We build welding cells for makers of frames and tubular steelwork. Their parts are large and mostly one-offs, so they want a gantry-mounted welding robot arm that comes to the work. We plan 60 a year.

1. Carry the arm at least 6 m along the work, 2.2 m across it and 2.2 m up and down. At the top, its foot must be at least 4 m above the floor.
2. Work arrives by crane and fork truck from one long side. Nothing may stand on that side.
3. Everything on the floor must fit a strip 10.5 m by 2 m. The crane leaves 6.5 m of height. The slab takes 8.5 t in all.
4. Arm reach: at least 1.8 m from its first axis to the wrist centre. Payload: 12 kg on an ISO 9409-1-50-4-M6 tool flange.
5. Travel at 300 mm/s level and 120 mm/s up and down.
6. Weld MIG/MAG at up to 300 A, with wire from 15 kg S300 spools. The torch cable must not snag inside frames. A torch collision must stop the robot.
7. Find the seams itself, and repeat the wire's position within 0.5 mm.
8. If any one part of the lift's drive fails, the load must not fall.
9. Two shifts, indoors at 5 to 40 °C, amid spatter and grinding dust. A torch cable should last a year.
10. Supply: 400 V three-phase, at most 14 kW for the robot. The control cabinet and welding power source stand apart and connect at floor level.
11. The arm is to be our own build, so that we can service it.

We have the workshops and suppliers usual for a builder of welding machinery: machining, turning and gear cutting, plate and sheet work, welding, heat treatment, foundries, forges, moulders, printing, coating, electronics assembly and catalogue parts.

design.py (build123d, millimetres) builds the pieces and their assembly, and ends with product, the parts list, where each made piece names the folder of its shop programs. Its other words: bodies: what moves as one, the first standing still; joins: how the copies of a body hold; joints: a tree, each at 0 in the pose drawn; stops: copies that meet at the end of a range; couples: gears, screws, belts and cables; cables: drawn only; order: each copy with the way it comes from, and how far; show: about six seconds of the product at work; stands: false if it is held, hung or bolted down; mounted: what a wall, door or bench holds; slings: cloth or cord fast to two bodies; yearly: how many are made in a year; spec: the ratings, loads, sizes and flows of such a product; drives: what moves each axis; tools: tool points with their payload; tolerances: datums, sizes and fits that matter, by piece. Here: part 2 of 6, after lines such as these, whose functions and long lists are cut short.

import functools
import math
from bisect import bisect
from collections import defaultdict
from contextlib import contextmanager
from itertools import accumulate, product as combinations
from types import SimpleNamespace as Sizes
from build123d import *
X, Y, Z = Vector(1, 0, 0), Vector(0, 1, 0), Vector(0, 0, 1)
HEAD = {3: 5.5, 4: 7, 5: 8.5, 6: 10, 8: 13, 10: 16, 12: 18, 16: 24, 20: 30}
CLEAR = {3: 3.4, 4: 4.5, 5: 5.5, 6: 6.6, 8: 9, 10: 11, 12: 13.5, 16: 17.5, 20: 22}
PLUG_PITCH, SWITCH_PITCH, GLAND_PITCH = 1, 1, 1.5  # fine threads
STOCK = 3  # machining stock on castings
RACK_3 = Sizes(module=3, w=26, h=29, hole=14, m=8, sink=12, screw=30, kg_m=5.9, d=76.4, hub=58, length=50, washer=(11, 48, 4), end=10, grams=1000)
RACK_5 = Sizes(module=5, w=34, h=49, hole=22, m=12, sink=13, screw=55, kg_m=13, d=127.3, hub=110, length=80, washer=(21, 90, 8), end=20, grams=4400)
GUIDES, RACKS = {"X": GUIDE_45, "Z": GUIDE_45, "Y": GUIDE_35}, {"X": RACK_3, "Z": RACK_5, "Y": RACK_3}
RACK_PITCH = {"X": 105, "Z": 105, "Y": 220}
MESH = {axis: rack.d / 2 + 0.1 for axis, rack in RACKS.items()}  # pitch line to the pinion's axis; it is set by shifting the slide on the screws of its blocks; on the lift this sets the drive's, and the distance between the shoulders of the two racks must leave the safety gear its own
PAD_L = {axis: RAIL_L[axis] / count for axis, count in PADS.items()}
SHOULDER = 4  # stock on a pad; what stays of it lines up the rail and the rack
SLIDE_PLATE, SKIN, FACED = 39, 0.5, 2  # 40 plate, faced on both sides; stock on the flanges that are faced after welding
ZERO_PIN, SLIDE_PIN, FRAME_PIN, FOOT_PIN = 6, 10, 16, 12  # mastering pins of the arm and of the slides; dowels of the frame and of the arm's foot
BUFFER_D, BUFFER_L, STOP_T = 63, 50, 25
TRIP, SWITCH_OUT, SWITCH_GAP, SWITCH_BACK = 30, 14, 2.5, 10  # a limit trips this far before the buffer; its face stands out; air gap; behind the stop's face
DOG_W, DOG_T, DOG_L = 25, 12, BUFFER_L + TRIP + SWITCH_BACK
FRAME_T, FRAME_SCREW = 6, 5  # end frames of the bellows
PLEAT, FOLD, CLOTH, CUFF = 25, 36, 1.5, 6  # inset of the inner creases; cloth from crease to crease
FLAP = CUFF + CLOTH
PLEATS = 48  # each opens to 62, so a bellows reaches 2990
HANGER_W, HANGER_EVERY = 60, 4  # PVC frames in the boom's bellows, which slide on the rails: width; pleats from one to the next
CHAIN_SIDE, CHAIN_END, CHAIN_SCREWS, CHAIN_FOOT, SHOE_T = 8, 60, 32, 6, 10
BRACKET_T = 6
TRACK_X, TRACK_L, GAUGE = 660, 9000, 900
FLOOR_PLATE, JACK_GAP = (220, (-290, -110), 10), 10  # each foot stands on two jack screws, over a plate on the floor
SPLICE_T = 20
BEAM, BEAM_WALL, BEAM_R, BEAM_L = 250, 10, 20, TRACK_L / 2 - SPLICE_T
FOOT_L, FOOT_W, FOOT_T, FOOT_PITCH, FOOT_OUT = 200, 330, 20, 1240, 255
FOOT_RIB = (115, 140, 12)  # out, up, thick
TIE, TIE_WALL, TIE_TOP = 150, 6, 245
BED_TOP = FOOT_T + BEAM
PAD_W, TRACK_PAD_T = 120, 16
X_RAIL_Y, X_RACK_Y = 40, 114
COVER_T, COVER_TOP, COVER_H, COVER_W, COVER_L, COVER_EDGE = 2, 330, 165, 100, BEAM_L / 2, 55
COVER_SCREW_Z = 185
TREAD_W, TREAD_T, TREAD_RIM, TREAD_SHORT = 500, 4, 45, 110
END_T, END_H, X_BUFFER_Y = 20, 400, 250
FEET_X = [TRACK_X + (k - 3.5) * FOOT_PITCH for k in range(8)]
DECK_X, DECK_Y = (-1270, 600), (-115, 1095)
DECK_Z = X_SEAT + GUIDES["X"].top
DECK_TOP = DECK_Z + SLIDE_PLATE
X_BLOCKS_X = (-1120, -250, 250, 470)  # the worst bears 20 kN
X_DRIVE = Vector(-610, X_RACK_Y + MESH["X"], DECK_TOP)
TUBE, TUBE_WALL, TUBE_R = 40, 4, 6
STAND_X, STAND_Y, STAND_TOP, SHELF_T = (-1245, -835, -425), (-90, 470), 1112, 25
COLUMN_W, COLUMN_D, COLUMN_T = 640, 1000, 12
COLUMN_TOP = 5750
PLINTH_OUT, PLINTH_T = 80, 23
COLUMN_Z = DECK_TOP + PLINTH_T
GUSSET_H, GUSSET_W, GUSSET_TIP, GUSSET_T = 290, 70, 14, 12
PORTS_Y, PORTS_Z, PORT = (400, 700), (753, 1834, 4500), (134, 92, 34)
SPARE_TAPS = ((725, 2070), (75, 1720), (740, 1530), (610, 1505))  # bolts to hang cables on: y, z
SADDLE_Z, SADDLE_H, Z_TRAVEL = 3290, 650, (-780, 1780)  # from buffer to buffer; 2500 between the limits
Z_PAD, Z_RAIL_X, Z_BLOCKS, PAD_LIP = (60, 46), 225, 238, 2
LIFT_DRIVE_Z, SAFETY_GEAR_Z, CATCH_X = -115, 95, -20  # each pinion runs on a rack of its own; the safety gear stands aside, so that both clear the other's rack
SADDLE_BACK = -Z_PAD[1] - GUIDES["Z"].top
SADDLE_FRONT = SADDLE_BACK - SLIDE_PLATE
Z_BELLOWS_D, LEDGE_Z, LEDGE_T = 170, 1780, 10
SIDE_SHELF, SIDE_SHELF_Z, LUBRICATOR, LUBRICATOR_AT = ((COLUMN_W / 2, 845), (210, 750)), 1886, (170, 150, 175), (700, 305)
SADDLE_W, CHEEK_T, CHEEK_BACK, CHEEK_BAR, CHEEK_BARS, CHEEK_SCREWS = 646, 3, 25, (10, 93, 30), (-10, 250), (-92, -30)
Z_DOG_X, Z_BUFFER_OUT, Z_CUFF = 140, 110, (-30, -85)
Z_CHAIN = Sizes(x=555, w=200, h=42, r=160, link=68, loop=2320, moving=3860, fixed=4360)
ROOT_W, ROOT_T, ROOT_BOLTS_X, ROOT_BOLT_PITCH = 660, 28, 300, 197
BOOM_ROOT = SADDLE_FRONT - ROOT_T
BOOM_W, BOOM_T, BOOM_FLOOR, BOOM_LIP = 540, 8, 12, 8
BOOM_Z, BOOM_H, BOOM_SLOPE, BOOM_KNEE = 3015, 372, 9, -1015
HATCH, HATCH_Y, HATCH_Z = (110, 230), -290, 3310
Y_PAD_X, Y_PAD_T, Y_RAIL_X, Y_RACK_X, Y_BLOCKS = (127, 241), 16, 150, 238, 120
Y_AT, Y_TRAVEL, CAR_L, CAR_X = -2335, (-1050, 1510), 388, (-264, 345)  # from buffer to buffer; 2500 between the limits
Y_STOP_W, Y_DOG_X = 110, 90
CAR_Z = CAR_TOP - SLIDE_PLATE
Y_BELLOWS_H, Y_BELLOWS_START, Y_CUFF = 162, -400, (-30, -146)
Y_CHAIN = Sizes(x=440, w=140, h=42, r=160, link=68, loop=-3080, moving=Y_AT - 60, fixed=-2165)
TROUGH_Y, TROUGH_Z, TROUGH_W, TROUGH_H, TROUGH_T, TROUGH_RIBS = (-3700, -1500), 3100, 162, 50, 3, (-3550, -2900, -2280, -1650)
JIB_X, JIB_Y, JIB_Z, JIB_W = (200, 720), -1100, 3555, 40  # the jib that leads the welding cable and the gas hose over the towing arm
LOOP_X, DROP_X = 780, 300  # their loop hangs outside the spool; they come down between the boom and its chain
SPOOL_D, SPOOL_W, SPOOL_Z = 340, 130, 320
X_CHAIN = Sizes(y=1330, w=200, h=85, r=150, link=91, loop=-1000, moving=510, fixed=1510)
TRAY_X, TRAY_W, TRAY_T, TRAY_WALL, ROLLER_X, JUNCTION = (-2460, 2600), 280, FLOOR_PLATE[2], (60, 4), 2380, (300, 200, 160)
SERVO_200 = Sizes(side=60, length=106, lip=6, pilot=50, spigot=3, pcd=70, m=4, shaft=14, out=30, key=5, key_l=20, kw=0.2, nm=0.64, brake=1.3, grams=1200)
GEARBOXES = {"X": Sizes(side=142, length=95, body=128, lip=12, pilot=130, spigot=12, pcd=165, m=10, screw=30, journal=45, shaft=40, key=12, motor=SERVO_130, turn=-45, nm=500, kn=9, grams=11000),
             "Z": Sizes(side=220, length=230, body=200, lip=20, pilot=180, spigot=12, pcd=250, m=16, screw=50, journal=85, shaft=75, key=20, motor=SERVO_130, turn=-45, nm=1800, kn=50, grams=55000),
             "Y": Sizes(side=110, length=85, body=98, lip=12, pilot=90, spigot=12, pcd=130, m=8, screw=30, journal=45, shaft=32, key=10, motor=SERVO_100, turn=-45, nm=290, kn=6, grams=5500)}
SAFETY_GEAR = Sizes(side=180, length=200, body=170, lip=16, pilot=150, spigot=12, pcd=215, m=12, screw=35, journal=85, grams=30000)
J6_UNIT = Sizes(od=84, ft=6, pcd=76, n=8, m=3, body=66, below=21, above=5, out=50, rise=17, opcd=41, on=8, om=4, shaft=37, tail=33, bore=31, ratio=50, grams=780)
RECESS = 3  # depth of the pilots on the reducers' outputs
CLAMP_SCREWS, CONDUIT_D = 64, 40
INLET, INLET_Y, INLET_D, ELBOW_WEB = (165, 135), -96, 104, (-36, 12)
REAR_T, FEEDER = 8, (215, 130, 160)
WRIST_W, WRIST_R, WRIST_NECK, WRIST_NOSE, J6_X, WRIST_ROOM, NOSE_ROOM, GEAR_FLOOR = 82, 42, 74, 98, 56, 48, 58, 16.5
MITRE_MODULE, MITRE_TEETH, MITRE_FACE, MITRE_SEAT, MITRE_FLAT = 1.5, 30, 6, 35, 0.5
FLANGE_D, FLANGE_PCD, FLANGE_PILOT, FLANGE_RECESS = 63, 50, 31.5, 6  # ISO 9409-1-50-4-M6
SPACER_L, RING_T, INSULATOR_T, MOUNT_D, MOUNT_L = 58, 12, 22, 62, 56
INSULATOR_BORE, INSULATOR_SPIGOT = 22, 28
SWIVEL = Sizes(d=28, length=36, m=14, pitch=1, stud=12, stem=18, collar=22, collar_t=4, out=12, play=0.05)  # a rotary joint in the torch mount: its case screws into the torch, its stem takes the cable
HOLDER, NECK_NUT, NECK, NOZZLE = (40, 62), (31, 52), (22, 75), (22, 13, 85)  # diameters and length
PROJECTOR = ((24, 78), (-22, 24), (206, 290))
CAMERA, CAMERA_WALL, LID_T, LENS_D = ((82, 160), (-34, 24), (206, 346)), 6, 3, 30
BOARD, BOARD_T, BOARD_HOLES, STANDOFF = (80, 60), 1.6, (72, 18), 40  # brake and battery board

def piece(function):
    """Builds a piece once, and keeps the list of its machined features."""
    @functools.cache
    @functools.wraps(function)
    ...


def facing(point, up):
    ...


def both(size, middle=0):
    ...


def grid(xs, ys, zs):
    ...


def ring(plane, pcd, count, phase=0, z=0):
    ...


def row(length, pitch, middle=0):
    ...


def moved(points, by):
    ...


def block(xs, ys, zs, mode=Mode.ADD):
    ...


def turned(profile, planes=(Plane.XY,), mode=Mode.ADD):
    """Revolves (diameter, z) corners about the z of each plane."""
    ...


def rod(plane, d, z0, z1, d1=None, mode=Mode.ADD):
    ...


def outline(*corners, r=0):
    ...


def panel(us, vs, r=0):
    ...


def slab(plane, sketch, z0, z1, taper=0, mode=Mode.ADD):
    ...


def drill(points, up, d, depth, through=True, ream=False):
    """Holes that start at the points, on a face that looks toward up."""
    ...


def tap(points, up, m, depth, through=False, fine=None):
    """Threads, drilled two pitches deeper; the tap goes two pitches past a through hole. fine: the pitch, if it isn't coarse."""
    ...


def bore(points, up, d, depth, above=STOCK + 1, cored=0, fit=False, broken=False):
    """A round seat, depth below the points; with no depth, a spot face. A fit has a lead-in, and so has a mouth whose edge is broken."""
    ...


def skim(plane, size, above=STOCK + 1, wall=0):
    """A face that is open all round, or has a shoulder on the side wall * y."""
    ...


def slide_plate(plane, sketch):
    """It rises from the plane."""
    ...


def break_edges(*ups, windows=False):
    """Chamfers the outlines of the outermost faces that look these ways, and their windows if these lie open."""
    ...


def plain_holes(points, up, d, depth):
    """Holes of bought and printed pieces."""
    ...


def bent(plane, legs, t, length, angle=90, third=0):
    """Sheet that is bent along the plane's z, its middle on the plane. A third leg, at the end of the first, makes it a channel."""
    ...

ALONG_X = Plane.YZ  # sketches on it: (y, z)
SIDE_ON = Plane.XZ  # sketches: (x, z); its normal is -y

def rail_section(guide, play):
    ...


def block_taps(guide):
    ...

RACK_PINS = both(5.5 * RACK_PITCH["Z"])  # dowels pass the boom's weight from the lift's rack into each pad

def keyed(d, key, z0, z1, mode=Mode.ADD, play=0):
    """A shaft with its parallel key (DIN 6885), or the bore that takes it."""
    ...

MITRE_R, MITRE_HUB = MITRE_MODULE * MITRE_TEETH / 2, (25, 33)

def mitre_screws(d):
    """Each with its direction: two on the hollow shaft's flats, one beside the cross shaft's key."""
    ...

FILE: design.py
@piece
def make_mitre_gear(d):
    """Its cone's apex is the origin."""
    m, near = MITRE_MODULE, 1 - MITRE_FACE / (MITRE_R * math.sqrt(2))
    on_back = lambda h: (MITRE_R + h / math.sqrt(2), MITRE_R - h / math.sqrt(2))  # h above the pitch cone
    (r_root, z_root), half = on_back(-1.25 * m), lambda h: math.pi * m / 4 - 0.08 - h * math.tan(math.radians(20 + 8 * h / m))
    flank = [(-1.5 * m, half(-m)), (-m, half(-m)), (0, half(0)), (m / 2, half(m / 2)), (m, half(m))]
    heel = [Vector(on_back(h)[0], w, on_back(h)[1]) for h, w in flank + [(h, -w) for h, w in flank[::-1]]]
    tooth = Solid.make_loft([Wire.make_polygon([p * f for p in heel]) for f in (near + 0.01, 0.99)], ruled=True)
    toe, step = z_root * near, J6_X - J6_UNIT.tail - 0.5
    hole = [(d, step), (J6_UNIT.bore, step), (J6_UNIT.bore, toe)] if d == MITRE_SEAT else [(d, toe)]  # the hollow gear's seat ends behind its teeth
    with BuildPart() as gear:
        turned([*hole, (2 * r_root * near, toe), (2 * r_root, z_root), (2 * r_root - 2, MITRE_HUB[0]), (d + 10, MITRE_HUB[0]),
                (d + 10, MITRE_HUB[1] - 1), (d + 3, MITRE_HUB[1] - 1), (d + 3, MITRE_HUB[1]), (d, MITRE_HUB[1])])
        with PolarLocations(0, MITRE_TEETH):
            add(tooth)
        for point, way in mitre_screws(d):
            plain_holes([point], way, 4, 6)
        if d != MITRE_SEAT:
            keyed(d, SERVO_200.key, 0, MITRE_HUB[1], Mode.SUBTRACT)
    return gear.part


@piece
def make_buffer(d, length, m):
    with BuildPart() as buffer:  # rubber on a steel stud
        turned([(0, -2 * m), (m, -2 * m), (m, 0), (d, 0), (d, 0.7 * length), (0.75 * d, length), (0, length)])
    return buffer.part


SWITCH_TAIL = 36


@piece
def make_limit_switch():
    with BuildPart() as switch:  # M12 barrel; z = 0 under its lock nut
        rod(Plane.XY, 12, -SWITCH_TAIL, SWITCH_OUT)
        with BuildSketch():
            RegularPolygon(8.5, 6, major_radius=False)
        extrude(amount=4)
    return switch.part


@piece
def make_grease_plug():
    with BuildPart() as plug:
        turned([(0, -8), (10, -8), (10, 0), (14, 0), (14, 4), (0, 4)])
        with BuildSketch(Plane.XY.offset(4)):
            RegularPolygon(2.5, 6, major_radius=False)
        extrude(amount=-4, mode=Mode.SUBTRACT)
    return plug.part


@piece
def make_ring(d, od, width):
    with BuildPart() as seal:
        turned([(d, 0), (od, 0), (od, width), (d, width)])
    return seal.part


CAP_D, CAP_T = 10, 4


@piece
def make_sealing_cap():
    with BuildPart() as cap:
        rod(Plane.XY, CAP_D + 0.2, 0, CAP_T)
    return cap.part


@piece
def make_o_ring(d, cord):
    with BuildPart() as o_ring:
        Torus((d + cord) / 2, cord / 2)
    return o_ring.part


GROMMET = Sizes(hole=40, bore=32, od=48, lip=2.2)


@piece
def make_grommet():
    g, t = GROMMET, COVER_T
    with BuildPart() as grommet:  # z = 0 on the panel's outer face
        turned([(g.bore, g.lip), (g.od, g.lip), (g.od, 0), (g.hole, 0), (g.hole, -t), (g.od, -t), (g.od, -t - g.lip), (g.bore, -t - g.lip)])
    return grommet.part


@piece
def make_port_edging():
    w, h, r = PORT
    oval = lambda grow: panel(both(w / 2 + grow), both(h / 2 + grow), r + grow)
    with BuildPart() as edging:  # z = 0 on the column's outer face
        slab(Plane.XY, oval(5), 0, 2)
        slab(Plane.XY, oval(0), -COLUMN_T - 2, 0)
        slab(Plane.XY, oval(-2.5), -COLUMN_T - 2, 2, mode=Mode.SUBTRACT)
    return edging.part


RING_TERMINAL_BARE_HOLE = 8.4  # hole in the palm
RING_TERMINAL_BARE_B = 13  # palm width
RING_TERMINAL_BARE_T = 2.0  # palm thickness
RING_TERMINAL_BARE_L = 30  # length overall
RING_TERMINAL_BARE_TUBE = 7.5  # tube diameter
RING_TERMINAL_BARE_INNER = 5.5  # tube bore
RING_TERMINAL_BARE_BARREL = 11  # tube length for the crimp


def make_ring_terminal_bare_lug():
    end = RING_TERMINAL_BARE_L - RING_TERMINAL_BARE_B / 2
    with BuildPart() as lug:
        with BuildSketch():
            Circle(RING_TERMINAL_BARE_B / 2)
            with Locations((RING_TERMINAL_BARE_B / 4, 0)):
                Rectangle(RING_TERMINAL_BARE_B / 2 + 0.2, RING_TERMINAL_BARE_B)
            Circle(RING_TERMINAL_BARE_HOLE / 2, mode=Mode.SUBTRACT)
        extrude(amount=RING_TERMINAL_BARE_T)
        with BuildSketch(Plane.YZ.offset(RING_TERMINAL_BARE_B / 2)):  # the flat palm opens into the tube
            with Locations((0, RING_TERMINAL_BARE_T / 2)):
                RectangleRounded(RING_TERMINAL_BARE_B, RING_TERMINAL_BARE_T, 0.2 * RING_TERMINAL_BARE_T)
        with BuildSketch(Plane.YZ.offset(end - RING_TERMINAL_BARE_BARREL)):
            with Locations((0, RING_TERMINAL_BARE_TUBE / 2)):
                RectangleRounded(RING_TERMINAL_BARE_TUBE, RING_TERMINAL_BARE_TUBE, RING_TERMINAL_BARE_TUBE / 2 - 0.02)  # as good as round
        loft()
        with BuildSketch(Plane.YZ.offset(end - RING_TERMINAL_BARE_BARREL)):
            with Locations((0, RING_TERMINAL_BARE_TUBE / 2)):
                Circle(RING_TERMINAL_BARE_TUBE / 2)
        extrude(amount=RING_TERMINAL_BARE_BARREL)
        with BuildSketch(Plane.YZ.offset(end)):
            with Locations((0, RING_TERMINAL_BARE_TUBE / 2)):
                Circle(RING_TERMINAL_BARE_INNER / 2)
        extrude(amount=-RING_TERMINAL_BARE_BARREL, mode=Mode.SUBTRACT)
        with Locations((end - RING_TERMINAL_BARE_BARREL + 1.3, 0, RING_TERMINAL_BARE_TUBE)):
            Cylinder(0.8, RING_TERMINAL_BARE_TUBE, mode=Mode.SUBTRACT)  # to see that the wire is home
    return lug.part


SPRING_WASHER_OD = 12.7  # outer diameter, greatest
SPRING_WASHER_S = 2  # thickness, pressed flat
SPRING_WASHER_B = 2  # width of the section


def make_spring_washer_washer():
    with BuildPart() as washer:
        Cylinder(SPRING_WASHER_OD / 2, SPRING_WASHER_S, align=(Align.CENTER, Align.CENTER, Align.MIN))
        Cylinder(SPRING_WASHER_OD / 2 - SPRING_WASHER_B, 3 * SPRING_WASHER_S, mode=Mode.SUBTRACT)
        with Locations(Location((SPRING_WASHER_OD / 2, 0, SPRING_WASHER_S / 2), (30, 0, 0))):  # the slanting split
            Box(SPRING_WASHER_OD / 2, 0.12 * SPRING_WASHER_B + 0.1, 4 * SPRING_WASHER_S, mode=Mode.SUBTRACT)
    return washer.part


EARTH_WIRE = Vector(RING_TERMINAL_BARE_L - RING_TERMINAL_BARE_B / 2, 0, RING_TERMINAL_BARE_TUBE / 2)


def hood_section(w, depth, inset, t):
    """A U that is open toward +v."""
    a, b = w / 2 - inset, inset - depth
    return [(-a, -2), (-a, b), (a, b), (a, -2), (a - t, -2), (a - t, b + t), (t - a, b + t), (t - a, -2)]


def cuff_screws(w, z):
    return grid(both(w / 2 - 17), Z_CUFF if w == COLUMN_W else Y_CUFF, z)


def hanger(depth):
    """It is welded into an inner crease, and hooks into the rail's waist."""
    seat = Plane((0, -Y_PAD_T, 0), -X, Z)
    with BuildPart() as frame:
        slab(seat, panel(both(HANGER_W / 2), (SHOULDER + 2, depth - Y_PAD_T - PLEAT - CLOTH / 2)), *both(CLOTH / 2))
        slab(seat, rail_section(GUIDES["Y"], 0.8), *both(CLOTH), mode=Mode.SUBTRACT)
    return frame.part


@piece
def make_bellows(w, depth, length, stack, stack_last=False):
    """Along z. The outer creases stand further out as the pleats close. A flap at each end is bonded to a cuff."""
    stacked, count = stack or (0, 0)
    runs = [(stacked, count), (length - 2 * FLAP - stacked, PLEATS - count)]
    levels, insets = [FLAP], [PLEAT]
    for run, count in runs[::-1 if stack_last else 1]:
        for _ in range(count):
            half = run / count / 2
            levels += [levels[-1] + half, levels[-1] + 2 * half]
            insets += [PLEAT - math.sqrt(FOLD ** 2 - half ** 2), PLEAT]
    wires = [Wire.make_polygon([(u, v, z) for u, v in hood_section(w, depth, inset, CLOTH)]) for z, inset in zip(levels, insets)]
    with BuildPart() as bellows:
        add(Solid.make_loft(wires, ruled=True))
        for z in (CUFF, levels[-1]):
            slab(Plane.XY, outline(*hood_section(w, depth, 0, PLEAT + 2)), z, z + CLOTH)
            plain_holes(cuff_screws(w, z + CLOTH), Z, CLEAR[FRAME_SCREW], CLOTH + 0.5)
        if w == BOOM_W:
            with Locations(*grid(both(Y_RAIL_X), 0, levels[2 * HANGER_EVERY:-1:2 * HANGER_EVERY])):
                add(hanger(depth))
    return bellows.part


# Each chain, the lengths of its lower and its upper run, and the side of the fixed one
CHAINS = {"X": (X_CHAIN, X_CHAIN.fixed - X_CHAIN.loop, X_CHAIN.moving - X_CHAIN.loop, -1), "Z": (Z_CHAIN, Z_CHAIN.moving - Z_CHAIN.loop, Z_CHAIN.fixed - Z_CHAIN.loop, 1),
          "Y": (Y_CHAIN, Y_CHAIN.fixed - Y_CHAIN.loop, Y_CHAIN.moving - Y_CHAIN.loop, -1)}


def end_screws(chain, middle, along, across):
    """The four screws of an end bracket."""
    return [Vector(middle) + along * u + across * v for u in both(CHAIN_SCREWS / 2) for v in both(chain.w / 4)]


def chain_screws(axis):
    c, lower, upper, fixed = CHAINS[axis]
    return end_screws(c, ((upper if fixed > 0 else lower) - CHAIN_END / 2, 0, fixed * (c.r + c.h / 2)), X, Y)


@piece
def make_chain(axis):
    """A drag chain that bends about y at the origin; its runs end at x = lower and upper."""
    c, lower, upper, fixed = CHAINS[axis]
    inner, outer = both(c.h / 2, c.r)
    with BuildPart() as chain:
        for y in both((c.w - CHAIN_SIDE) / 2):
            with BuildSketch(SIDE_ON.offset(y)):
                with BuildLine():
                    Polyline((0, outer), (upper, outer), (upper, inner), (0, inner))
                    ThreePointArc((0, inner), (-inner, 0), (0, -inner))
                    Polyline((0, -inner), (lower, -inner), (lower, -outer), (0, -outer))
                    ThreePointArc((0, -outer), (-outer, 0), (0, outer))
                make_face()
            extrude(amount=CHAIN_SIDE / 2, both=True)
        links = [Pos(x, 0, side * c.r) for side, end in ((-1, lower), (1, upper)) for x in range(c.link // 2, int(end - CHAIN_END - 20), c.link)]
        links += [Rot(0, -a, 0) * Pos(0, 0, c.r) for a in range(15, 180, 30)]
        with Locations(*[link * Pos(0, 0, z) for link in links for z in both(c.h / 2 - 4)]):
            Box(26, c.w - CHAIN_SIDE, 5)
        end = upper if fixed > 0 else lower  # the fixed end's bracket
        block((end - CHAIN_END, end), both(c.w / 2), (fixed * (outer - CHAIN_FOOT), fixed * outer))
        plain_holes(chain_screws(axis), Z * fixed, 6 if fixed > 0 else CLEAR[6], CHAIN_FOOT + 0.5)
    return chain.part


@piece
def make_chain_shoe(axis):
    c = CHAINS[axis][0]
    with BuildPart() as shoe:  # the chain's moving end bracket; z = 0 on the towing arm
        block(both(CHAIN_END / 2), both(c.w / 2 + 6), (0, SHOE_T + c.h))
        block(both(CHAIN_END), both(c.w / 2 + 0.2), (SHOE_T - 0.2, SHOE_T + c.h), Mode.SUBTRACT)
        plain_holes(end_screws(c, Vector(), X, Y), -Z, 6, SHOE_T)
    return shoe.part


ROLLER_D, ROLLER_SCREWS = 100, grid(both(70), both(60), 4)


@piece
def make_support_roller():
    z, half = 2 * X_CHAIN.r - ROLLER_D / 2 - 5, X_CHAIN.w / 2 + 15
    with BuildPart() as roller:  # halves the free span of the track chain's upper run; one piece with its stand
        block(both(85), both(half + 4), (0, 4))
        for y in (-half - 4, half):
            slab(SIDE_ON, outline((-85, 0), (85, 0), (25, z + 25), (-25, z + 25)), y, y + 4)
        rod(facing(Z * z, Y), ROLLER_D, 3 - half, half - 3)
        rod(facing(Z * z, Y), 20, -half, half)
        plain_holes(ROLLER_SCREWS, Z, CLEAR[6], 4)
    return roller.part


SPOOL_SCREWS, SPOOL_OUTLET = grid(both(50), both(50), 0), Vector(SPOOL_D / 2 - 35, -SPOOL_D / 2, SPOOL_W / 2)


@piece
def make_spool_case():
    d, w = SPOOL_D, SPOOL_W
    with BuildPart() as case:  # for a spool S300 (ISO 544); z = 0 on its back
        turned([(0, 0), (d - 20, 0), (d, 10), (d, w / 2 - 4), (d + 8, w / 2 - 4), (d + 8, w / 2 + 4), (d, w / 2 + 4), (d, w - 10), (d - 20, w), (90, w), (80, w + 14), (0, w + 14)])
        rod(facing(SPOOL_OUTLET, Y), 26, 0, 100)
        plain_holes(SPOOL_SCREWS, -Z, 8, 16)
    return case.part


LUBRICATOR_SCREWS = grid(both(60), both(45), 0)


@piece
def make_lubricator():
    w, depth, h = LUBRICATOR
    with BuildPart() as pump:
        slab(Plane.XY, panel(both(w / 2), both(depth / 2), 8), 0, h)
        slab(SIDE_ON, panel(both(w / 2 - 18), (35, h - 18), 8), depth / 2 - 6, depth / 2, mode=Mode.SUBTRACT)  # sight glass and keys
        rod(Plane.XY, 60, h, h + 16)  # filler cap
        plain_holes(LUBRICATOR_SCREWS, -Z, 6, 14)
    return pump.part


JUNCTION_SCREWS = grid(both(JUNCTION[0] / 2 + 18), both(JUNCTION[1] / 2 - 30), 4)


@piece
def make_junction_box():
    with BuildPart() as box:
        slab(Plane.XY, panel(both(JUNCTION[0] / 2), both(JUNCTION[1] / 2), 10), 0, JUNCTION[2] - 12)
        slab(Plane.XY, panel(both(JUNCTION[0] / 2 + 3), both(JUNCTION[1] / 2 + 3), 13), JUNCTION[2] - 12, JUNCTION[2])
        block(both(JUNCTION[0] / 2 + 30), both(JUNCTION[1] / 2 - 15), (0, 4))
        plain_holes(JUNCTION_SCREWS, Z, CLEAR[6], 4)
        for side in (-1, 1):  # toward the chain, and the sockets for the cabinet
            for p in grid(side * JUNCTION[0] / 2, (-60, 0, 60), 45):
                rod(facing(p, X * side), 44, 0, 8)
    return box.part


# Heavy-duty connectors (EN 175301-801) of two sizes, so that they can't be swapped: lengths of flange, screws, hood and cut-out
SOCKETS = {"Power socket": Sizes(flange=140, screws=130, hood=120, cut=113, at=Vector(0, 36)), "Panel socket": Sizes(flange=113, screws=103, hood=93, cut=86, at=Vector(-10, -36))}
SOCKET_W, SOCKET_SCREWS, SOCKET_CUT, SOCKET_LIP, SOCKET_IN, SOCKET_OUT = 43, 32, 35, 4, 14, 120


def socket_screws(socket):
    return grid(both(socket.screws / 2), both(SOCKET_SCREWS / 2), 0)


@piece
def make_socket(name):
    s = SOCKETS[name]
    with BuildPart() as socket:  # the housing with its plug; z = 0 on the panel
        slab(Plane.XY, panel(both(s.flange / 2), both(SOCKET_W / 2), 4), 0, SOCKET_LIP)
        slab(Plane.XY, panel(both(s.cut / 2 - 3), both(SOCKET_CUT / 2 - 1), 3), -SOCKET_IN, 30)
        slab(Plane.XY, panel(both(s.hood / 2), both(SOCKET_W / 2), 5), 0, 28)
        slab(Plane.XY, panel(both(s.hood / 2), both(SOCKET_W / 2), 5), 30, SOCKET_OUT - 22, 3)
        block(both(s.hood / 2 - 8), both(SOCKET_W / 2 + 5), (24, 36))  # locking lever
        rod(Plane.XY, 34, SOCKET_OUT - 22, SOCKET_OUT)  # gland
        plain_holes(moved(socket_screws(s), Z * SOCKET_LIP), Z, CLEAR[4], SOCKET_LIP)
    return socket.part


@piece
def make_standoff():
    with BuildPart() as standoff:
        with BuildSketch():
            RegularPolygon(2.75, 6, major_radius=False)
            Circle(1.5, mode=Mode.SUBTRACT)
        extrude(amount=STANDOFF)
    return standoff.part


@piece
def make_conduit_clamp():
    with BuildPart() as clamp:  # the conduit runs along x
        block(both(16), both(CLAMP_SCREWS / 2 + 9), (0, 12))
        rod(facing((0, 0, CONDUIT_D / 2 + 10), X), CONDUIT_D + 12, -16, 16)
        rod(facing((0, 0, CONDUIT_D / 2 + 10), X), CONDUIT_D + 2, -16, 16, mode=Mode.SUBTRACT)
        plain_holes(grid(0, both(CLAMP_SCREWS / 2), 12), Z, CLEAR[6], 12)
        turned([(0, 0), (11, 0), (11, 50), (0, 50)], [facing(p, Z) for p in grid(0, both(CLAMP_SCREWS / 2), 12)], Mode.SUBTRACT)
    return clamp.part


INLET_SCREWS = ring(Plane.XY, INLET_D - 18, 4, 45)


@piece
def make_conduit_inlet():
    coils = [(d, 44 + 14 * k + z) for k in range(4) for d, z in ((48, 0), (56, 3), (56, 6), (48, 9))]
    with BuildPart() as inlet:
        turned([(CONDUIT_D + 2, 0), (INLET_D, 0), (INLET_D, 14), (70, 14), (70, 32), (60, 40), (48, 40), *coils, (48, 100), (CONDUIT_D + 2, 100)])
        plain_holes(moved(INLET_SCREWS, Z * 14), Z, CLEAR[6], 14)
    return inlet.part


FEEDER_SCREWS = grid(0, both(35), both(50))


@piece
def make_wire_feeder():
    length, w, h = FEEDER
    with BuildPart() as feeder:  # x = 0 on its outlet face
        slab(SIDE_ON, outline((0, -h / 2), (0, h / 2), (-length, h / 2), (-length, -h / 6), (50 - length, -h / 2), r=10), -w / 2, w / 2)
        slab(SIDE_ON, panel((30 - length, -70), (-30, h / 2 - 16), 8), w / 2, w / 2 + 3)  # door over the rolls
        rod(facing((-36, -w / 2, -30), -Y), 48, 0, 14)  # pressure knob
        rod(facing((-length, 0, 0), -X), 24, 0, 20)  # wire inlet
        plain_holes(FEEDER_SCREWS, X, 6, 14)
    return feeder.part


INSULATOR_SCREWS, MOUNT_SCREWS = ring(Plane.XY, FLANGE_PCD, 4), ring(Plane.XY, FLANGE_PCD, 4, 45)
RING_TOP = SPACER_L + RING_T
MOUNT_Z = RING_TOP + INSULATOR_T

HOLDER_Z = MOUNT_Z + MOUNT_L
NECK_Z = HOLDER_Z + HOLDER[1] + NECK_NUT[1]
SWIVEL_TOP = HOLDER_Z - 15
SWIVEL_Z = SWIVEL_TOP - SWIVEL.length
SWIVEL_COLLAR = both(SWIVEL.collar_t / 2, SWIVEL_Z + SWIVEL.length / 2)
CABLE_END, STEM_TOP = SWIVEL_Z - SWIVEL.out, SWIVEL_TOP - 4


@piece
def make_torch_mount():
    with BuildPart() as mount:  # breakaway coupling with its switch
        turned([(19, MOUNT_Z - RECESS), (INSULATOR_BORE - 0.1, MOUNT_Z - RECESS), (INSULATOR_BORE - 0.1, MOUNT_Z), (MOUNT_D, MOUNT_Z), (MOUNT_D, MOUNT_Z + 14), (MOUNT_D - 3, MOUNT_Z + 16), (MOUNT_D - 3, HOLDER_Z - 16),
                (MOUNT_D - 8, HOLDER_Z - 14), (MOUNT_D - 8, HOLDER_Z - 4), (MOUNT_D - 14, HOLDER_Z), (30, HOLDER_Z), (30, SWIVEL_Z - 1), (19, SWIVEL_Z - 1)])
        plain_holes(moved(MOUNT_SCREWS, Z * HOLDER_Z), Z, CLEAR[5], MOUNT_L)
        plain_holes(moved(MOUNT_SCREWS, Z * HOLDER_Z), Z, 9.5, MOUNT_L - 12)
    return mount.part


@piece
def make_torch_body():
    d, end = HOLDER[0] - 2, HOLDER_Z + HOLDER[1]
    with BuildPart() as torch:
        turned([(6, SWIVEL_TOP), (30, SWIVEL_TOP), (30, HOLDER_Z), (d, HOLDER_Z), (d, end - 12), (d + 2, end - 12), (d + 2, end - 6), (d - 3, end), (24, end), (24, end + 14), (6, end + 14)])
        plain_holes([Z * SWIVEL_TOP], -Z, SWIVEL.m, SWIVEL.stud + 1)
    return torch.part


@piece
def make_rotary_joint_case():
    with BuildPart() as case:
        turned([(6, SWIVEL_Z), (SWIVEL.d, SWIVEL_Z), (SWIVEL.d, SWIVEL_TOP), (SWIVEL.m, SWIVEL_TOP), (SWIVEL.m, SWIVEL_TOP + SWIVEL.stud), (6, SWIVEL_TOP + SWIVEL.stud)])
        for room, (low, top) in ((SWIVEL.stem, (SWIVEL_Z, STEM_TOP)), (SWIVEL.collar, SWIVEL_COLLAR)):
            rod(Plane.XY, room + 2 * SWIVEL.play, low - SWIVEL.play, top + SWIVEL.play, mode=Mode.SUBTRACT)
    return case.part


@piece
def make_rotary_joint_stem():
    with BuildPart() as stem:  # stays with the cable while the torch turns round it
        rod(Plane.XY, SWIVEL.stem, CABLE_END, STEM_TOP)
        rod(Plane.XY, SWIVEL.collar, *SWIVEL_COLLAR)
        rod(Plane.XY, 6, CABLE_END, STEM_TOP, mode=Mode.SUBTRACT)
    return stem.part


@piece
def make_neck_nut():
    d, start = NECK_NUT[0], NECK_Z - NECK_NUT[1]
    with BuildPart() as nut:
        turned([(24, start), (d, start), (d, NECK_Z - 16), (d + 2, NECK_Z - 16), (d + 2, NECK_Z - 6), (d - 5, NECK_Z), (NECK[0], NECK_Z), (NECK[0], start + 14), (24, start + 14)])
    return nut.part


@piece
def make_torch_neck():
    start, end = NECK_Z - NECK_NUT[1] + 14, NECK_Z + NECK[1]
    with BuildPart() as neck:  # with its gas diffuser and contact tip
        turned([(6, start), (NECK[0], start), (NECK[0], end), (17, end), (17, end + 12), (10, end + 14), (6, end + NOZZLE[2] - 25), (6, end + NOZZLE[2]), (1.4, end + NOZZLE[2]), (1.4, end), (6, end)])
    return neck.part


@piece
def make_gas_nozzle():
    start = NECK_Z + NECK[1]
    with BuildPart() as nozzle:
        turned([(17, start), (NOZZLE[0], start), (NOZZLE[0], start + 20), (NOZZLE[1], start + NOZZLE[2]), (NOZZLE[1] - 3, start + NOZZLE[2]), (17, start + 20)])
    return nozzle.part


PROJECTOR_SCREWS = grid((44, 68), PROJECTOR[1][1], (222, 274))
CAMERA_X = sum(CAMERA[0]) / 2
CAMERA_SCREWS = grid(both(15, CAMERA_X), CAMERA[1][1], (250, 290))
LENS = Vector(CAMERA_X, -6, CAMERA[2][1])


@piece
def make_projector():
    with BuildPart() as projector:
        block(*PROJECTOR)
        chamfer(projector.edges(), 2)
        plain_holes(PROJECTOR_SCREWS, Y, 4, 10)
    return projector.part


@piece
def make_projector_nose():
    (x0, x1), (y0, y1), (_, z) = PROJECTOR
    with BuildPart() as nose:  # the cover glass lies deep in it, and slides out at the side
        slab(SIDE_ON, outline((x0 + 2, z), (x1 - 2, z), (x1 - 2, z + 30), (x0 + 2, z + 8)), 2 - y1, -y0 - 2)
        rod(facing(((x0 + x1) / 2, 0, z), Z), 22, 5, 30, mode=Mode.SUBTRACT)
        block(both(15, (x0 + x1) / 2), (y0 - 1, y0 + 2), (z + 2, z + 5))
    return nose.part


@piece
def make_camera_module():
    floor = CAMERA[1][1] - CAMERA_WALL
    with BuildPart() as camera:
        block(both(22, CAMERA_X), (floor - 44, floor), (238, 300))
        rod(facing(LENS, Z), 32, -46, -CAMERA_WALL - 3)
        plain_holes(moved(CAMERA_SCREWS, -Y * CAMERA_WALL), Y, 4, 10)
    return camera.part


COVER_GLASS, GLASS_SINK, FILTER_SINK = (40, 4), 1, 4.2


@piece
def make_window():
    with BuildPart() as glass:
        rod(Plane.XY, LENS_D + 3.8, -FILTER_SINK, 2 - FILTER_SINK)
    return glass.part


@piece
def make_cover_glass():
    with BuildPart() as glass:  # takes the spatter; the shield holds it on its O-ring
        rod(Plane.XY, COVER_GLASS[0], -GLASS_SINK, COVER_GLASS[1] - GLASS_SINK)
    return glass.part


@piece
def make_gland():
    with BuildPart() as gland:
        turned([(6.5, -7), (12, -7), (12, 0), (17, 0), (17, 5), (14, 5), (14, 8), (16, 8), (16, 16), (11, 21), (6.5, 21)])
    return gland.part


# ======== Track
COVER_SCREWS = (*both(COVER_L / 2 - COVER_EDGE), 0)


def box_tube(w, wall, r, length):
    with BuildPart() as tube:
        with BuildSketch(ALONG_X):
            RectangleRounded(w, w, r)
            RectangleRounded(w - 2 * wall, w - 2 * wall, r - wall, mode=Mode.SUBTRACT)
        extrude(amount=length / 2, both=True)
    return tube.part


@piece
def make_track_beam():
    with BuildPart() as beam:
        add(box_tube(BEAM, BEAM_WALL, BEAM_R, BEAM_L))
        tap(grid([x + c for c in both(COVER_L / 2) for x in COVER_SCREWS], -BEAM / 2, COVER_SCREW_Z - FOOT_T - BEAM / 2), -Y, 6, BEAM_WALL, True)
    return beam.part


@piece
def make_track_tie():
    with BuildPart() as tie:
        add(box_tube(TIE, TIE_WALL, 2 * TIE_WALL, GAUGE - BEAM))
        tap(grid(both(TREAD_W / 2 - 30), 0, TIE / 2), Z, 6, TIE_WALL, True)
    return tie.part


def pad(axis, span, t, rail=None, rack=None):
    """A bar along x, with z = 0 on its seats. rail: the rail's middle, with its shoulder toward +y; rack: the pitch line, with the shoulder behind the rack."""
    length, g, r = PAD_L[axis], GUIDES[axis], RACKS[axis]
    through, deep = t < 24, min(t, 24)
    with BuildPart() as bar:
        block(both(length / 2), span, (-t, SHOULDER))
        if rail is not None:
            wall = rail + g.w / 2
            skim(facing((0, (span[0] + wall) / 2, 0), Z), (length, wall - span[0]), SHOULDER, 1)
            tap(grid(row(length, g.pitch), rail, 0), Z, g.m, deep, through)
        if rack is not None:
            wall = rack - r.w
            skim(facing((0, (wall + span[1]) / 2, 0), Z), (length, span[1] - wall), SHOULDER, -1)
            tap(grid(row(length, RACK_PITCH[axis]), rack - r.hole, 0), Z, r.m, deep, through)
            drill(grid(0, wall - ZERO_BEHIND, SHOULDER), Z, SLIDE_PIN, 12, False, True)
            if axis == "Z":
                drill(grid(RACK_PINS, rack - r.hole, 0), Z, FOOT_PIN, deep, False, True)
    return bar.part


ZERO_BEHIND = 13  # a slide is mastered by a pin through its plate into the pad, this far behind the rack


@piece
def make_track_pad():
    return pad("X", (0, PAD_W), TRACK_PAD_T, X_RAIL_Y, X_RACK_Y)


ANCHOR, JACKS = Vector(0, 55 - FOOT_OUT, FOOT_T), grid(both(FOOT_L / 2 - 21), 40 - FOOT_OUT, FOOT_T)


@piece
def make_track_foot():
    with BuildPart() as foot:
        with BuildSketch():
            add(panel(both(FOOT_L / 2), (-FOOT_OUT, FOOT_W - FOOT_OUT), 10))
            with Locations((ANCHOR.X, ANCHOR.Y)):
                Circle(12, mode=Mode.SUBTRACT)
        extrude(amount=FOOT_T)
        tap(JACKS, Z, 16, FOOT_T, True)
        break_edges(Z, -Z)
    return foot.part


@piece
def make_floor_plate():
    length, ys, t = FLOOR_PLATE
    with BuildPart() as plate:  # the gap above it is grouted once the track is level
        with BuildSketch():
            add(panel(both(length / 2), ys, 10))
            with Locations((ANCHOR.X, ANCHOR.Y)):
                Circle(12, mode=Mode.SUBTRACT)
        extrude(amount=t)
    return plate.part


@piece
def make_foot_rib():
    out, up, t = FOOT_RIB
    with BuildPart() as rib:
        slab(ALONG_X, outline((0, 0), (0, up), (-18, up), (-out, 18), (-out, 0)), -t / 2, t / 2)
    return rib.part


END_Z, TRACK_EARTH = DECK_Z + SLIDE_PLATE / 2, Vector(-END_T, -200, 120)


@piece
def make_track_end():
    with BuildPart() as end:
        wide, raised = (GAUGE + BEAM) / 2 + 12, GAUGE / 2 - X_BUFFER_Y + BUFFER_D  # its middle rises to the buffers
        half = [(wide, 0), (wide, COVER_TOP), (raised + END_H - COVER_TOP, COVER_TOP), (raised, END_H)]
        slab(ALONG_X, outline(*half, *[(-y, z) for y, z in half[::-1]], r=10), -END_T, 0)
        tap(grid(0, both(GAUGE / 2 - X_BUFFER_Y), END_Z), X, 10, END_T, True)
        tap([TRACK_EARTH], -X, 8, END_T, True)
        break_edges(X, -X)
    return end.part


X_SWITCH = Vector(BUFFER_L + TRIP, 0, DECK_Z - SWITCH_GAP - SWITCH_OUT)


@piece
def make_switch_tongue():
    with BuildPart() as tongue:  # holds the limit switch that the deck passes over
        block((0, X_SWITCH.X + 20), both(20), (X_SWITCH.Z - DOG_T, X_SWITCH.Z))
        tap([X_SWITCH], Z, 12, DOG_T, True, SWITCH_PITCH)
    return tongue.part


SPLICE_SCREWS, SPLICE_PINS = grid(SPLICE_T, (90, 270), (60, 205)), grid(SPLICE_T, both(180), 132)


@piece
def make_splice_plate():
    outer, inner = (GAUGE + BEAM) / 2 + COVER_T, (GAUGE - BEAM) / 2
    half = [(outer, FOOT_T - 8), (outer, COVER_TOP), (outer - COVER_W, COVER_TOP), (outer - COVER_W, BED_TOP), (inner, BED_TOP), (inner - 25, TIE_TOP)]
    with BuildPart() as plate:  # the end flange of a section; the other section's screws go into its threads
        slab(ALONG_X, outline(*half, *[(-y, z) for y, z in half[::-1]], r=4), 0, SPLICE_T)
        drill(SPLICE_SCREWS, X, CLEAR[16], SPLICE_T)
        tap([Vector(p.X, -p.Y, p.Z) for p in SPLICE_SCREWS], X, 16, SPLICE_T, True)
        drill(SPLICE_PINS, X, FRAME_PIN, SPLICE_T, ream=True)
        break_edges(X, -X)
    return plate.part


@piece
def make_rail_cover():
    with BuildPart() as cover:
        bent(Plane((0, -COVER_T, COVER_TOP), Y, -X), (COVER_W, COVER_H), COVER_T, COVER_L - 2)
        drill(grid(COVER_SCREWS, -COVER_T, COVER_SCREW_Z), -Y, 7.5, COVER_T)
        break_edges(Y, -Z, X, -X)
    return cover.part


TREAD_X = (1, TRACK_L / 2 - TREAD_SHORT)
TREAD_SCREWS = grid([x - TRACK_X for x in FEET_X[4:]], both(TREAD_W / 2 - 30), TREAD_T)


@piece
def make_tread_plate():
    with BuildPart() as tread:  # a channel that lies on the ties and the splice plate
        bent(Plane((sum(TREAD_X) / 2, -TREAD_W / 2, 0), Y, X), (TREAD_W, TREAD_RIM), TREAD_T, TREAD_X[1] - TREAD_X[0], third=TREAD_RIM)
        drill(TREAD_SCREWS, Z, 7.5, TREAD_T)
        break_edges(Z)
    return tread.part


JUNCTION_AT, ROLLER_AT = Vector(X_CHAIN.fixed + 390, 0, TRAY_T), Vector(ROLLER_X, 0, TRAY_T)
TRAY_TAPS = end_screws(X_CHAIN, (X_CHAIN.fixed - CHAIN_END / 2, 0, TRAY_T), X, Y)
LUG_L, LUG_W, LUG_T = 80, 48, 8
LUGS = grid([x for x in FEET_X if TRAY_X[0] < x < TRAY_X[1]], -TRAY_W / 2, TRAY_T)[1:]
LUG_SCREWS = grid(both(25), LUG_W / 4, 0)


@piece
def make_tray_lug():
    with BuildPart() as lug:  # holds the chain's tray to a floor plate
        slab(Plane.XY, panel(both(LUG_L / 2), both(LUG_W / 2)), 0, LUG_T)
        drill(moved(LUG_SCREWS, Z * LUG_T), Z, CLEAR[6], LUG_T)
    return lug.part


@piece
def make_chain_tray():
    units = moved(JUNCTION_SCREWS, JUNCTION_AT) + moved(ROLLER_SCREWS, ROLLER_AT)
    with BuildPart() as tray:
        slab(Plane.XY, panel(TRAY_X, both(TRAY_W / 2), 10), 0, TRAY_T)
        tap(TRAY_TAPS + [lug + p for lug in LUGS for p in LUG_SCREWS] + moved(units, -Z * 4), Z, 6, TRAY_T, True)
        break_edges(Z, -Z)
    return tray.part


@piece
def make_tray_wall():
    h, t = TRAY_WALL
    with BuildPart() as wall:  # guides the chain's lower run
        slab(SIDE_ON, panel((TRAY_X[0] + 20, X_CHAIN.fixed), (0, h)), -t / 2, t / 2)
        break_edges(Z)
    return wall.part


# ======== X carriage and equipment rack
X_RAILS = (X_RAIL_Y, GAUGE - X_RAIL_Y)
PLINTH_BOLTS = grid(both(COLUMN_W / 2 + PLINTH_OUT / 2), both(115, COLUMN_D / 2) + both(350, COLUMN_D / 2), 0) + grid(both(108), (-PLINTH_OUT / 2, COLUMN_D + PLINTH_OUT / 2), 0)
X_CHAIN_X = X_CHAIN.moving - CHAIN_END / 2
DECK_EARTHS = grid(460, (1000, 960), 0)
PLINTH_PINS = [Vector(side * (COLUMN_W + PLINTH_OUT) / 2, COLUMN_D / 2 - side * 230, 0) for side in (-1, 1)]
DECK_BRACKET_SCREWS = grid(both(30, X_CHAIN_X), DECK_Y[1] - 25, 0)


def block_screws(axis, centres, along, across):
    return [c + along * p.X + across * p.Y for c in centres for p in block_taps(GUIDES[axis])]


def sunk_screws(points, up, m):
    """Holes through a slide's plate, for heads that lie under its face."""
    drill(points, up, CLEAR[m], SLIDE_PLATE)
    bore(points, up, HEAD[m] + 2, m + 1, 1, broken=True)


DECK_SCREWS = block_screws("X", grid(X_BLOCKS_X, X_RAILS, 0), X, Y)


@piece
def make_deck():
    box, drive = GEARBOXES["X"], Plane.XY.shift_origin((X_DRIVE.X, X_DRIVE.Y, 0))
    with BuildSketch() as plan:
        add(panel(DECK_X, DECK_Y, 15))
        with Locations((0, COLUMN_D / 2)):
            RectangleRounded(COLUMN_W - 200, COLUMN_D - 460, 60, mode=Mode.SUBTRACT)
        with Locations(drive.origin):
            Circle(box.pilot / 2 + 2, mode=Mode.SUBTRACT)  # room to set the mesh
    with BuildPart() as deck:  # z = 0 on its top
        slide_plate(Plane.XY.offset(-SLIDE_PLATE), plan.sketch)
        sunk_screws(DECK_SCREWS, Z, GUIDES["X"].block_m)
        tap(PLINTH_BOLTS, Z, 20, SLIDE_PLATE, True)
        drill(PLINTH_PINS, Z, FRAME_PIN, SLIDE_PLATE, ream=True)
        drill(grid(STAND_X[1] - 100, X_RACK_Y - RACK_3.w - ZERO_BEHIND, 0), Z, SLIDE_PIN, SLIDE_PLATE, ream=True)
        tap(ring(drive, box.pcd, 4, 45), Z, box.m, 22)
        tap(DECK_BRACKET_SCREWS + DECK_EARTHS, Z, 8, 18)
        break_edges(Z, -Z, windows=True)
    return deck.part


STAND_L, STAND_W = STAND_X[2] - STAND_X[0] + TUBE, STAND_Y[1] - STAND_Y[0] + TUBE
SHELF_SCREWS = both(STAND_L / 4)


@piece
def make_stand_tube(length, tapped=False):
    with BuildPart() as tube:
        add(box_tube(TUBE, TUBE_WALL, TUBE_R, length))
        if tapped:
            tap(grid(SHELF_SCREWS, 0, TUBE / 2), Z, 4, TUBE_WALL, True)
    return tube.part


def make_stand_post():
    return make_stand_tube(STAND_TOP - TUBE - DECK_TOP)


def make_stand_rail():
    return make_stand_tube(STAND_L, True)


def make_stand_crossbar():
    return make_stand_tube(STAND_W - 2 * TUBE)


def make_stand_sill():
    return make_stand_tube(STAND_X[1] - STAND_X[0] - TUBE)


@piece
def make_shelf():
    with BuildPart() as shelf:
        block(both(STAND_L / 2), both(STAND_W / 2), (0, SHELF_T))
        drill(grid(SHELF_SCREWS, both((STAND_W - TUBE) / 2), SHELF_T), Z, CLEAR[4], SHELF_T)
    return shelf.part


def flat_bracket(shape, chain_holes, fixing_holes):
    with BuildPart() as bracket:
        with BuildSketch():
            add(shape)
            for holes, m in ((chain_holes, 6), (fixing_holes, 8)):
                with Locations(*holes):
                    Circle(CLEAR[m] / 2, mode=Mode.SUBTRACT)
        extrude(amount=BRACKET_T)
        break_edges(Z, -Z)
    return bracket.part


X_SHOE_SCREWS = end_screws(X_CHAIN, (0, X_CHAIN.y, 0), X, Y)


@piece
def make_x_chain_arm():
    return flat_bracket(panel(both(50), (DECK_Y[1] - 45, X_CHAIN.y + X_CHAIN.w / 2), 8), X_SHOE_SCREWS, [(p.X - X_CHAIN_X, p.Y) for p in DECK_BRACKET_SCREWS])


# ======== Column: its origin is level with the feet, under the middle of its face
Z_CHAIN_Y = BOOM_ROOT + SHOE_T + Z_CHAIN.h / 2 + Z_CHAIN.r
WALL_BRACKET_LEG, WALL_BRACKET_L, WALL_SCREW_OUT = 56, 100, 38
Z_FIXED = Plane((COLUMN_W / 2, Z_CHAIN_Y + Z_CHAIN.r + Z_CHAIN.h / 2, Z_CHAIN.fixed - CHAIN_END / 2), X, Z)
WALL_SCREWS = grid(0, WALL_SCREW_OUT, both(30))


PAST_SLIDE = FRAME_T + BUFFER_L + SWITCH_BACK  # from a slide's end, at the end of its travel, to the limit switch
LIFT_SWITCHES = grid(Z_DOG_X, 0, [SADDLE_Z + travel + side * (SADDLE_H / 2 + PAST_SLIDE) for side, travel in zip((-1, 1), Z_TRAVEL)])
BOOM_SWITCHES = grid(Y_DOG_X, [Y_AT + travel + side * (CAR_L / 2 + PAST_SLIDE) for side, travel in zip((-1, 1), Y_TRAVEL)], 0)


@piece
def make_plinth():
    w, length, rim = COLUMN_W + 2 * PLINTH_OUT, COLUMN_D + 2 * PLINTH_OUT, PLINTH_OUT + 60
    with BuildPart() as plinth:
        with BuildSketch(Plane((0, COLUMN_D / 2, -FACED))):
            RectangleRounded(w, length, 12)
            RectangleRounded(w - 2 * rim, length - 2 * rim, 60, mode=Mode.SUBTRACT)
        extrude(amount=PLINTH_T + FACED)
        for side in (-1, 1):
            skim(facing((side * (w - rim) / 2, COLUMN_D / 2, 0), -Z), (rim + 2, length + 2), FACED)
            skim(facing((0, COLUMN_D / 2 + side * (length - rim - 60) / 2, 0), -Z), (w - 2 * rim, rim + 62), FACED)
        drill(moved(PLINTH_BOLTS, Z * PLINTH_T), Z, CLEAR[20], PLINTH_T)
        drill(moved(PLINTH_PINS, Z * PLINTH_T), Z, FRAME_PIN, PLINTH_T, ream=True)
        break_edges(Z, -Z)
    return plinth.part


@piece
def make_column_face():
    with BuildPart() as plate:
        with BuildSketch(SIDE_ON):
            add(panel(both(COLUMN_W / 2), (COLUMN_Z, COLUMN_TOP)))
        extrude(amount=-COLUMN_T)
        tap(LIFT_SWITCHES, -Y, 12, COLUMN_T, True, SWITCH_PITCH)
        break_edges(Y, -Y)
    return plate.part


@piece
def make_column_side():
    with BuildPart() as plate:
        with BuildSketch(ALONG_X):
            add(panel((COLUMN_T, COLUMN_D - COLUMN_T), (COLUMN_Z, COLUMN_TOP)))
            with Locations(*combinations(PORTS_Y, PORTS_Z)):
                RectangleRounded(*PORT, mode=Mode.SUBTRACT)
        extrude(amount=COLUMN_T)
        tap([Vector(COLUMN_T, *tuple(Z_FIXED.from_local_coords(p))[1:]) for p in WALL_SCREWS], X, 8, COLUMN_T, True)
        tap([Vector(COLUMN_T, y, z) for y, z in SPARE_TAPS], X, 12, COLUMN_T, True)
        break_edges(X, -X, windows=True)
    return plate.part


def bulkhead(w, h, t):
    with BuildPart() as plate:
        with BuildSketch():
            a, b, c = w / 2, h / 2, 15
            Polygon((a, c - b), (a, b - c), (a - c, b), (c - a, b), (-a, b - c), (-a, c - b), (c - a, -b), (a - c, -b), align=None)
            RectangleRounded(w - 160, h - 160, 60, mode=Mode.SUBTRACT)
        extrude(amount=t)
    return plate.part


@piece
def make_column_bulkhead():
    return bulkhead(COLUMN_W - 2 * COLUMN_T, COLUMN_D - 2 * COLUMN_T, COLUMN_T)


@piece
def make_gusset():
    with BuildPart() as gusset:
        slab(ALONG_X, outline((0, 0), (0, GUSSET_H), (-GUSSET_TIP, GUSSET_H), (-GUSSET_W, 25), (-GUSSET_W, 0)), -GUSSET_T / 2, GUSSET_T / 2)
    return gusset.part


def cuff_holes(w):
    with Locations(*cuff_screws(w, 0)):
        Circle(CLEAR[FRAME_SCREW] / 2, mode=Mode.SUBTRACT)


@piece
def make_column_cap():
    with BuildPart() as cap:
        slab(Plane.XY, panel(both(COLUMN_W / 2 + 12), (-Z_BELLOWS_D - 4, COLUMN_D + 12), 10), 0, LEDGE_T)
        drill(cuff_screws(COLUMN_W, LEDGE_T), Z, CLEAR[FRAME_SCREW], LEDGE_T)
        break_edges(Z, -Z)
    return cap.part


@piece
def make_ledge():
    with BuildPart() as ledge:
        block(both(COLUMN_W / 2), (-Z_BELLOWS_D, 0), (0, LEDGE_T))
        drill(cuff_screws(COLUMN_W, LEDGE_T), Z, CLEAR[FRAME_SCREW], LEDGE_T)
        break_edges(Z, -Z)
    return ledge.part


@piece
def make_side_shelf():
    with BuildPart() as shelf:
        block(*SIDE_SHELF, (0, LEDGE_T))
        drill(moved(LUBRICATOR_SCREWS, Vector(*LUBRICATOR_AT, LEDGE_T)), Z, CLEAR[6], LEDGE_T)
        break_edges(Z, -Z)
    return shelf.part


@piece
def make_cuff(w, depth):
    with BuildPart() as cuff:  # the screwed end frame of a bellows
        slab(Plane.XY, outline(*hood_section(w, depth, 0, PLEAT + 2)), 0, CUFF)
        tap(cuff_screws(w, CUFF), Z, FRAME_SCREW, CUFF, True)
        break_edges(Z, -Z)
    return cuff.part


def make_lift_cuff():
    return make_cuff(COLUMN_W, Z_BELLOWS_D)


def make_boom_cuff():
    return make_cuff(BOOM_W, Y_BELLOWS_H)


RAIL_PAD = (-GUIDES["Z"].w / 2 - PAD_LIP, Z_PAD[0] - GUIDES["Z"].w / 2 - PAD_LIP)  # across, from the rail's middle
RACK_PAD = (PAD_LIP - Z_PAD[0], PAD_LIP)  # from the pitch line


@piece
def make_column_pad():
    return pad("Z", RAIL_PAD, Z_PAD[1], rail=0)


@piece
def make_rack_pad():
    return pad("Z", RACK_PAD, Z_PAD[1], rack=0)


@piece
def make_stop_block(w, out, t=STOP_T, inset=0):
    with BuildPart() as stop:
        slab(Plane.XY, panel(both(w / 2 - inset), (-out - 26, 0)), -t, 0)
        if inset:  # only its foot fills the gap between two pads, since the racks' teeth stand out past them
            block(both(w / 2), (6 - Z_PAD[1], 0), (-t, 0))
        tap(grid(0, -out, 0), Z, 10, STOP_T, t == STOP_T)
    return stop.part


@piece
def make_trip_dog():
    with BuildPart() as dog:  # on a slide's end frame, it passes over the limit switch
        block(both(DOG_W / 2), (-SWITCH_OUT - SWITCH_GAP - DOG_T, -SWITCH_OUT - SWITCH_GAP), (0, DOG_L))
    return dog.part


Y_BUFFER_OUT = BOOM_Z - CAR_Z - SLIDE_PLATE / 2
Z_PADS_X = ((-Z_RAIL_X - RAIL_PAD[1], -Z_RAIL_X - RAIL_PAD[0]), (CATCH_X - MESH["Z"] + RACK_PAD[0], CATCH_X - MESH["Z"] + RACK_PAD[1]),
            (MESH["Z"] - RACK_PAD[1], MESH["Z"] - RACK_PAD[0]), (Z_RAIL_X + RAIL_PAD[0], Z_RAIL_X + RAIL_PAD[1]))
Z_STOP = (Z_PADS_X[1][1], Z_PADS_X[2][0])  # welded between the pads of the two racks, it bears the boom's weight and the drive


def make_lift_stop():
    return make_stop_block(Z_STOP[1] - Z_STOP[0], Z_BUFFER_OUT, 40, 8)


def make_boom_stop():
    return make_stop_block(Y_STOP_W, Y_BUFFER_OUT)


Z_FIXED_SCREWS = end_screws(Z_CHAIN, (Z_CHAIN.x - COLUMN_W / 2, 0, 0), Z, X)


@piece
def make_lift_chain_bracket():
    with BuildPart() as bracket:
        bent(Plane.XY, (Z_CHAIN.x + (Z_CHAIN.w - COLUMN_W) / 2, WALL_BRACKET_LEG), BRACKET_T, WALL_BRACKET_L)
        drill(moved(WALL_SCREWS, X * BRACKET_T), X, CLEAR[8], BRACKET_T)
        drill(moved(Z_FIXED_SCREWS, Y * BRACKET_T), Y, CLEAR[6], BRACKET_T)
        break_edges(Z, -Z, X, Y)
    return bracket.part


BOOM_SIDE = BOOM_W / 2 - BOOM_LIP


@piece
def make_boom_chain_bracket():
    out = Y_CHAIN.x + TROUGH_W / 2
    with BuildPart() as bracket:  # z = 0 under the trough
        slab(SIDE_ON, outline((BOOM_SIDE, 0), (out, 0), (out, -20), (BOOM_SIDE, -65)), *both(BRACKET_T / 2))
    return bracket.part


@piece
def make_cable_jib():
    roof, (low, top), post = BOOM_Z + BOOM_H + BOOM_T - JIB_Z, both(JIB_W / 2), DROP_X + JIB_W / 2
    with BuildPart() as jib:  # y = 0 along the middle of its arm; cable ties go round the arm and through the hole
        with BuildSketch():
            add(outline((JIB_X[0], roof), (BOOM_SIDE, roof), (post, roof + JIB_W), (post, low), (JIB_X[1], low), (JIB_X[1], top), (JIB_X[0], top), r=5))
            with Locations((DROP_X, roof / 2)):
                Circle(4, mode=Mode.SUBTRACT)
        extrude(amount=BRACKET_T / 2, both=True)
        break_edges(Z, -Z)
    return jib.part


TROUGH_SCREWS = end_screws(Y_CHAIN, (Y_CHAIN.x, Y_CHAIN.fixed - CHAIN_END / 2, TROUGH_T), Y, X)


@piece
def make_boom_trough():
    with BuildPart() as trough:  # the lower run of the boom's chain lies in it
        bent(Plane((Y_CHAIN.x - TROUGH_W / 2, sum(TROUGH_Y) / 2, 0), X, -Y), (TROUGH_W, TROUGH_H), TROUGH_T, TROUGH_Y[1] - TROUGH_Y[0], third=TROUGH_H)
        drill(TROUGH_SCREWS, Z, CLEAR[6], TROUGH_T)
        break_edges(Z, Y, -Y)
    return trough.part


# ======== Saddle and boom: z = 0 at the saddle's middle
SADDLE_SCREWS = block_screws("Z", grid(both(Z_RAIL_X), SADDLE_FRONT, both(Z_BLOCKS)), Z, X)
ROOT_BOLTS = grid(both(ROOT_BOLTS_X), SADDLE_FRONT, both(ROOT_BOLT_PITCH / 2) + both(1.5 * ROOT_BOLT_PITCH))
Z_DRIVE, Z_CATCH = (Plane((x, SADDLE_FRONT, z), -X, Y) for x, z in ((0, LIFT_DRIVE_Z), (CATCH_X, SAFETY_GEAR_Z)))
ROOT_PINS, LIFT_ZERO = grid(both(190), SADDLE_FRONT, 0), grid(MESH["Z"] + RACK_5.w + ZERO_BEHIND, SADDLE_FRONT, 28 - SADDLE_H / 2)
Z_FRAME_SCREWS = grid((-160, 120), SADDLE_FRONT + SLIDE_PLATE / 2, 0) + grid(both(220), SADDLE_FRONT + SLIDE_PLATE / 2, 0)
LIFT_ARM_SCREWS = grid(ROOT_BOLTS_X, BOOM_ROOT, both(30))
BOOM_EARTHS = grid(ROOT_BOLTS_X, BOOM_ROOT, both(ROOT_BOLT_PITCH)[::-1])

BOOM_LOW = BOOM_Z - SADDLE_Z
BOOM_HIGH = BOOM_LOW + BOOM_H
BOOM_RISE = (BOOM_ROOT - BOOM_KNEE) * math.tan(math.radians(BOOM_SLOPE))
HATCH_SCREWS = both(HATCH[1] / 2 - 14)


@piece
def make_saddle():
    units = ((Z_DRIVE, GEARBOXES["Z"]), (Z_CATCH, SAFETY_GEAR))
    with BuildSketch() as plan:
        Rectangle(SADDLE_W, SADDLE_H)
        for seat, unit in units:
            with Locations((seat.origin.X, seat.origin.Z)):
                Circle(unit.pilot / 2 - STOCK, mode=Mode.SUBTRACT)
    with BuildPart() as saddle:
        slide_plate(SIDE_ON.offset(-SADDLE_BACK), plan.sketch)
        for seat, unit in units:  # the pilots carry the boom
            bore([seat.origin], -Y, unit.pilot, unit.spigot + 1, 1, unit.pilot - 2 * STOCK, True)
            tap(ring(seat, unit.pcd, 4, 45), -Y, unit.m, SLIDE_PLATE, True)
        sunk_screws(SADDLE_SCREWS, -Y, GUIDES["Z"].block_m)
        tap(ROOT_BOLTS, -Y, 16, SLIDE_PLATE, True)
        drill(ROOT_PINS, -Y, FRAME_PIN, SLIDE_PLATE, ream=True)
        drill(LIFT_ZERO, -Y, SLIDE_PIN, SLIDE_PLATE, ream=True)
        for side in (-1, 1):
            tap(moved(Z_FRAME_SCREWS, Z * side * SADDLE_H / 2), Z * side, 6, 14)
        break_edges(Y, -Y)
    return saddle.part


@piece
def make_cheek_bar():
    with BuildPart() as bar:
        block((0, CHEEK_BAR[0]), (SADDLE_BACK, SADDLE_BACK + CHEEK_BAR[1]), both(CHEEK_BAR[2] / 2))
        tap(grid(CHEEK_BAR[0], CHEEK_SCREWS, 0), X, 8, CHEEK_BAR[0], True)
    return bar.part


@piece
def make_saddle_cheek():
    with BuildPart() as cheek:
        with BuildSketch(ALONG_X):
            add(panel((SADDLE_FRONT, CHEEK_BACK), both(SADDLE_H / 2), 3))
            with Locations(*combinations(CHEEK_SCREWS, CHEEK_BARS)):
                Circle(CLEAR[8] / 2, mode=Mode.SUBTRACT)
        extrude(amount=CHEEK_T)
        break_edges(X, -X)
    return cheek.part


def end_frame(w, depth, notches, notch_depth, fixings, gap=3):
    with BuildPart() as frame:
        with BuildSketch():
            add(panel(both(w / 2), (-depth, -gap)))
            for span in notches:
                add(panel(span, (-notch_depth, 10), 4), mode=Mode.SUBTRACT)
            cuff_holes(w)
            if fixings:
                with Locations(*fixings):
                    Circle(CLEAR[6] / 2, mode=Mode.SUBTRACT)
        extrude(amount=FRAME_T)
        break_edges(Z, -Z)
    return frame.part
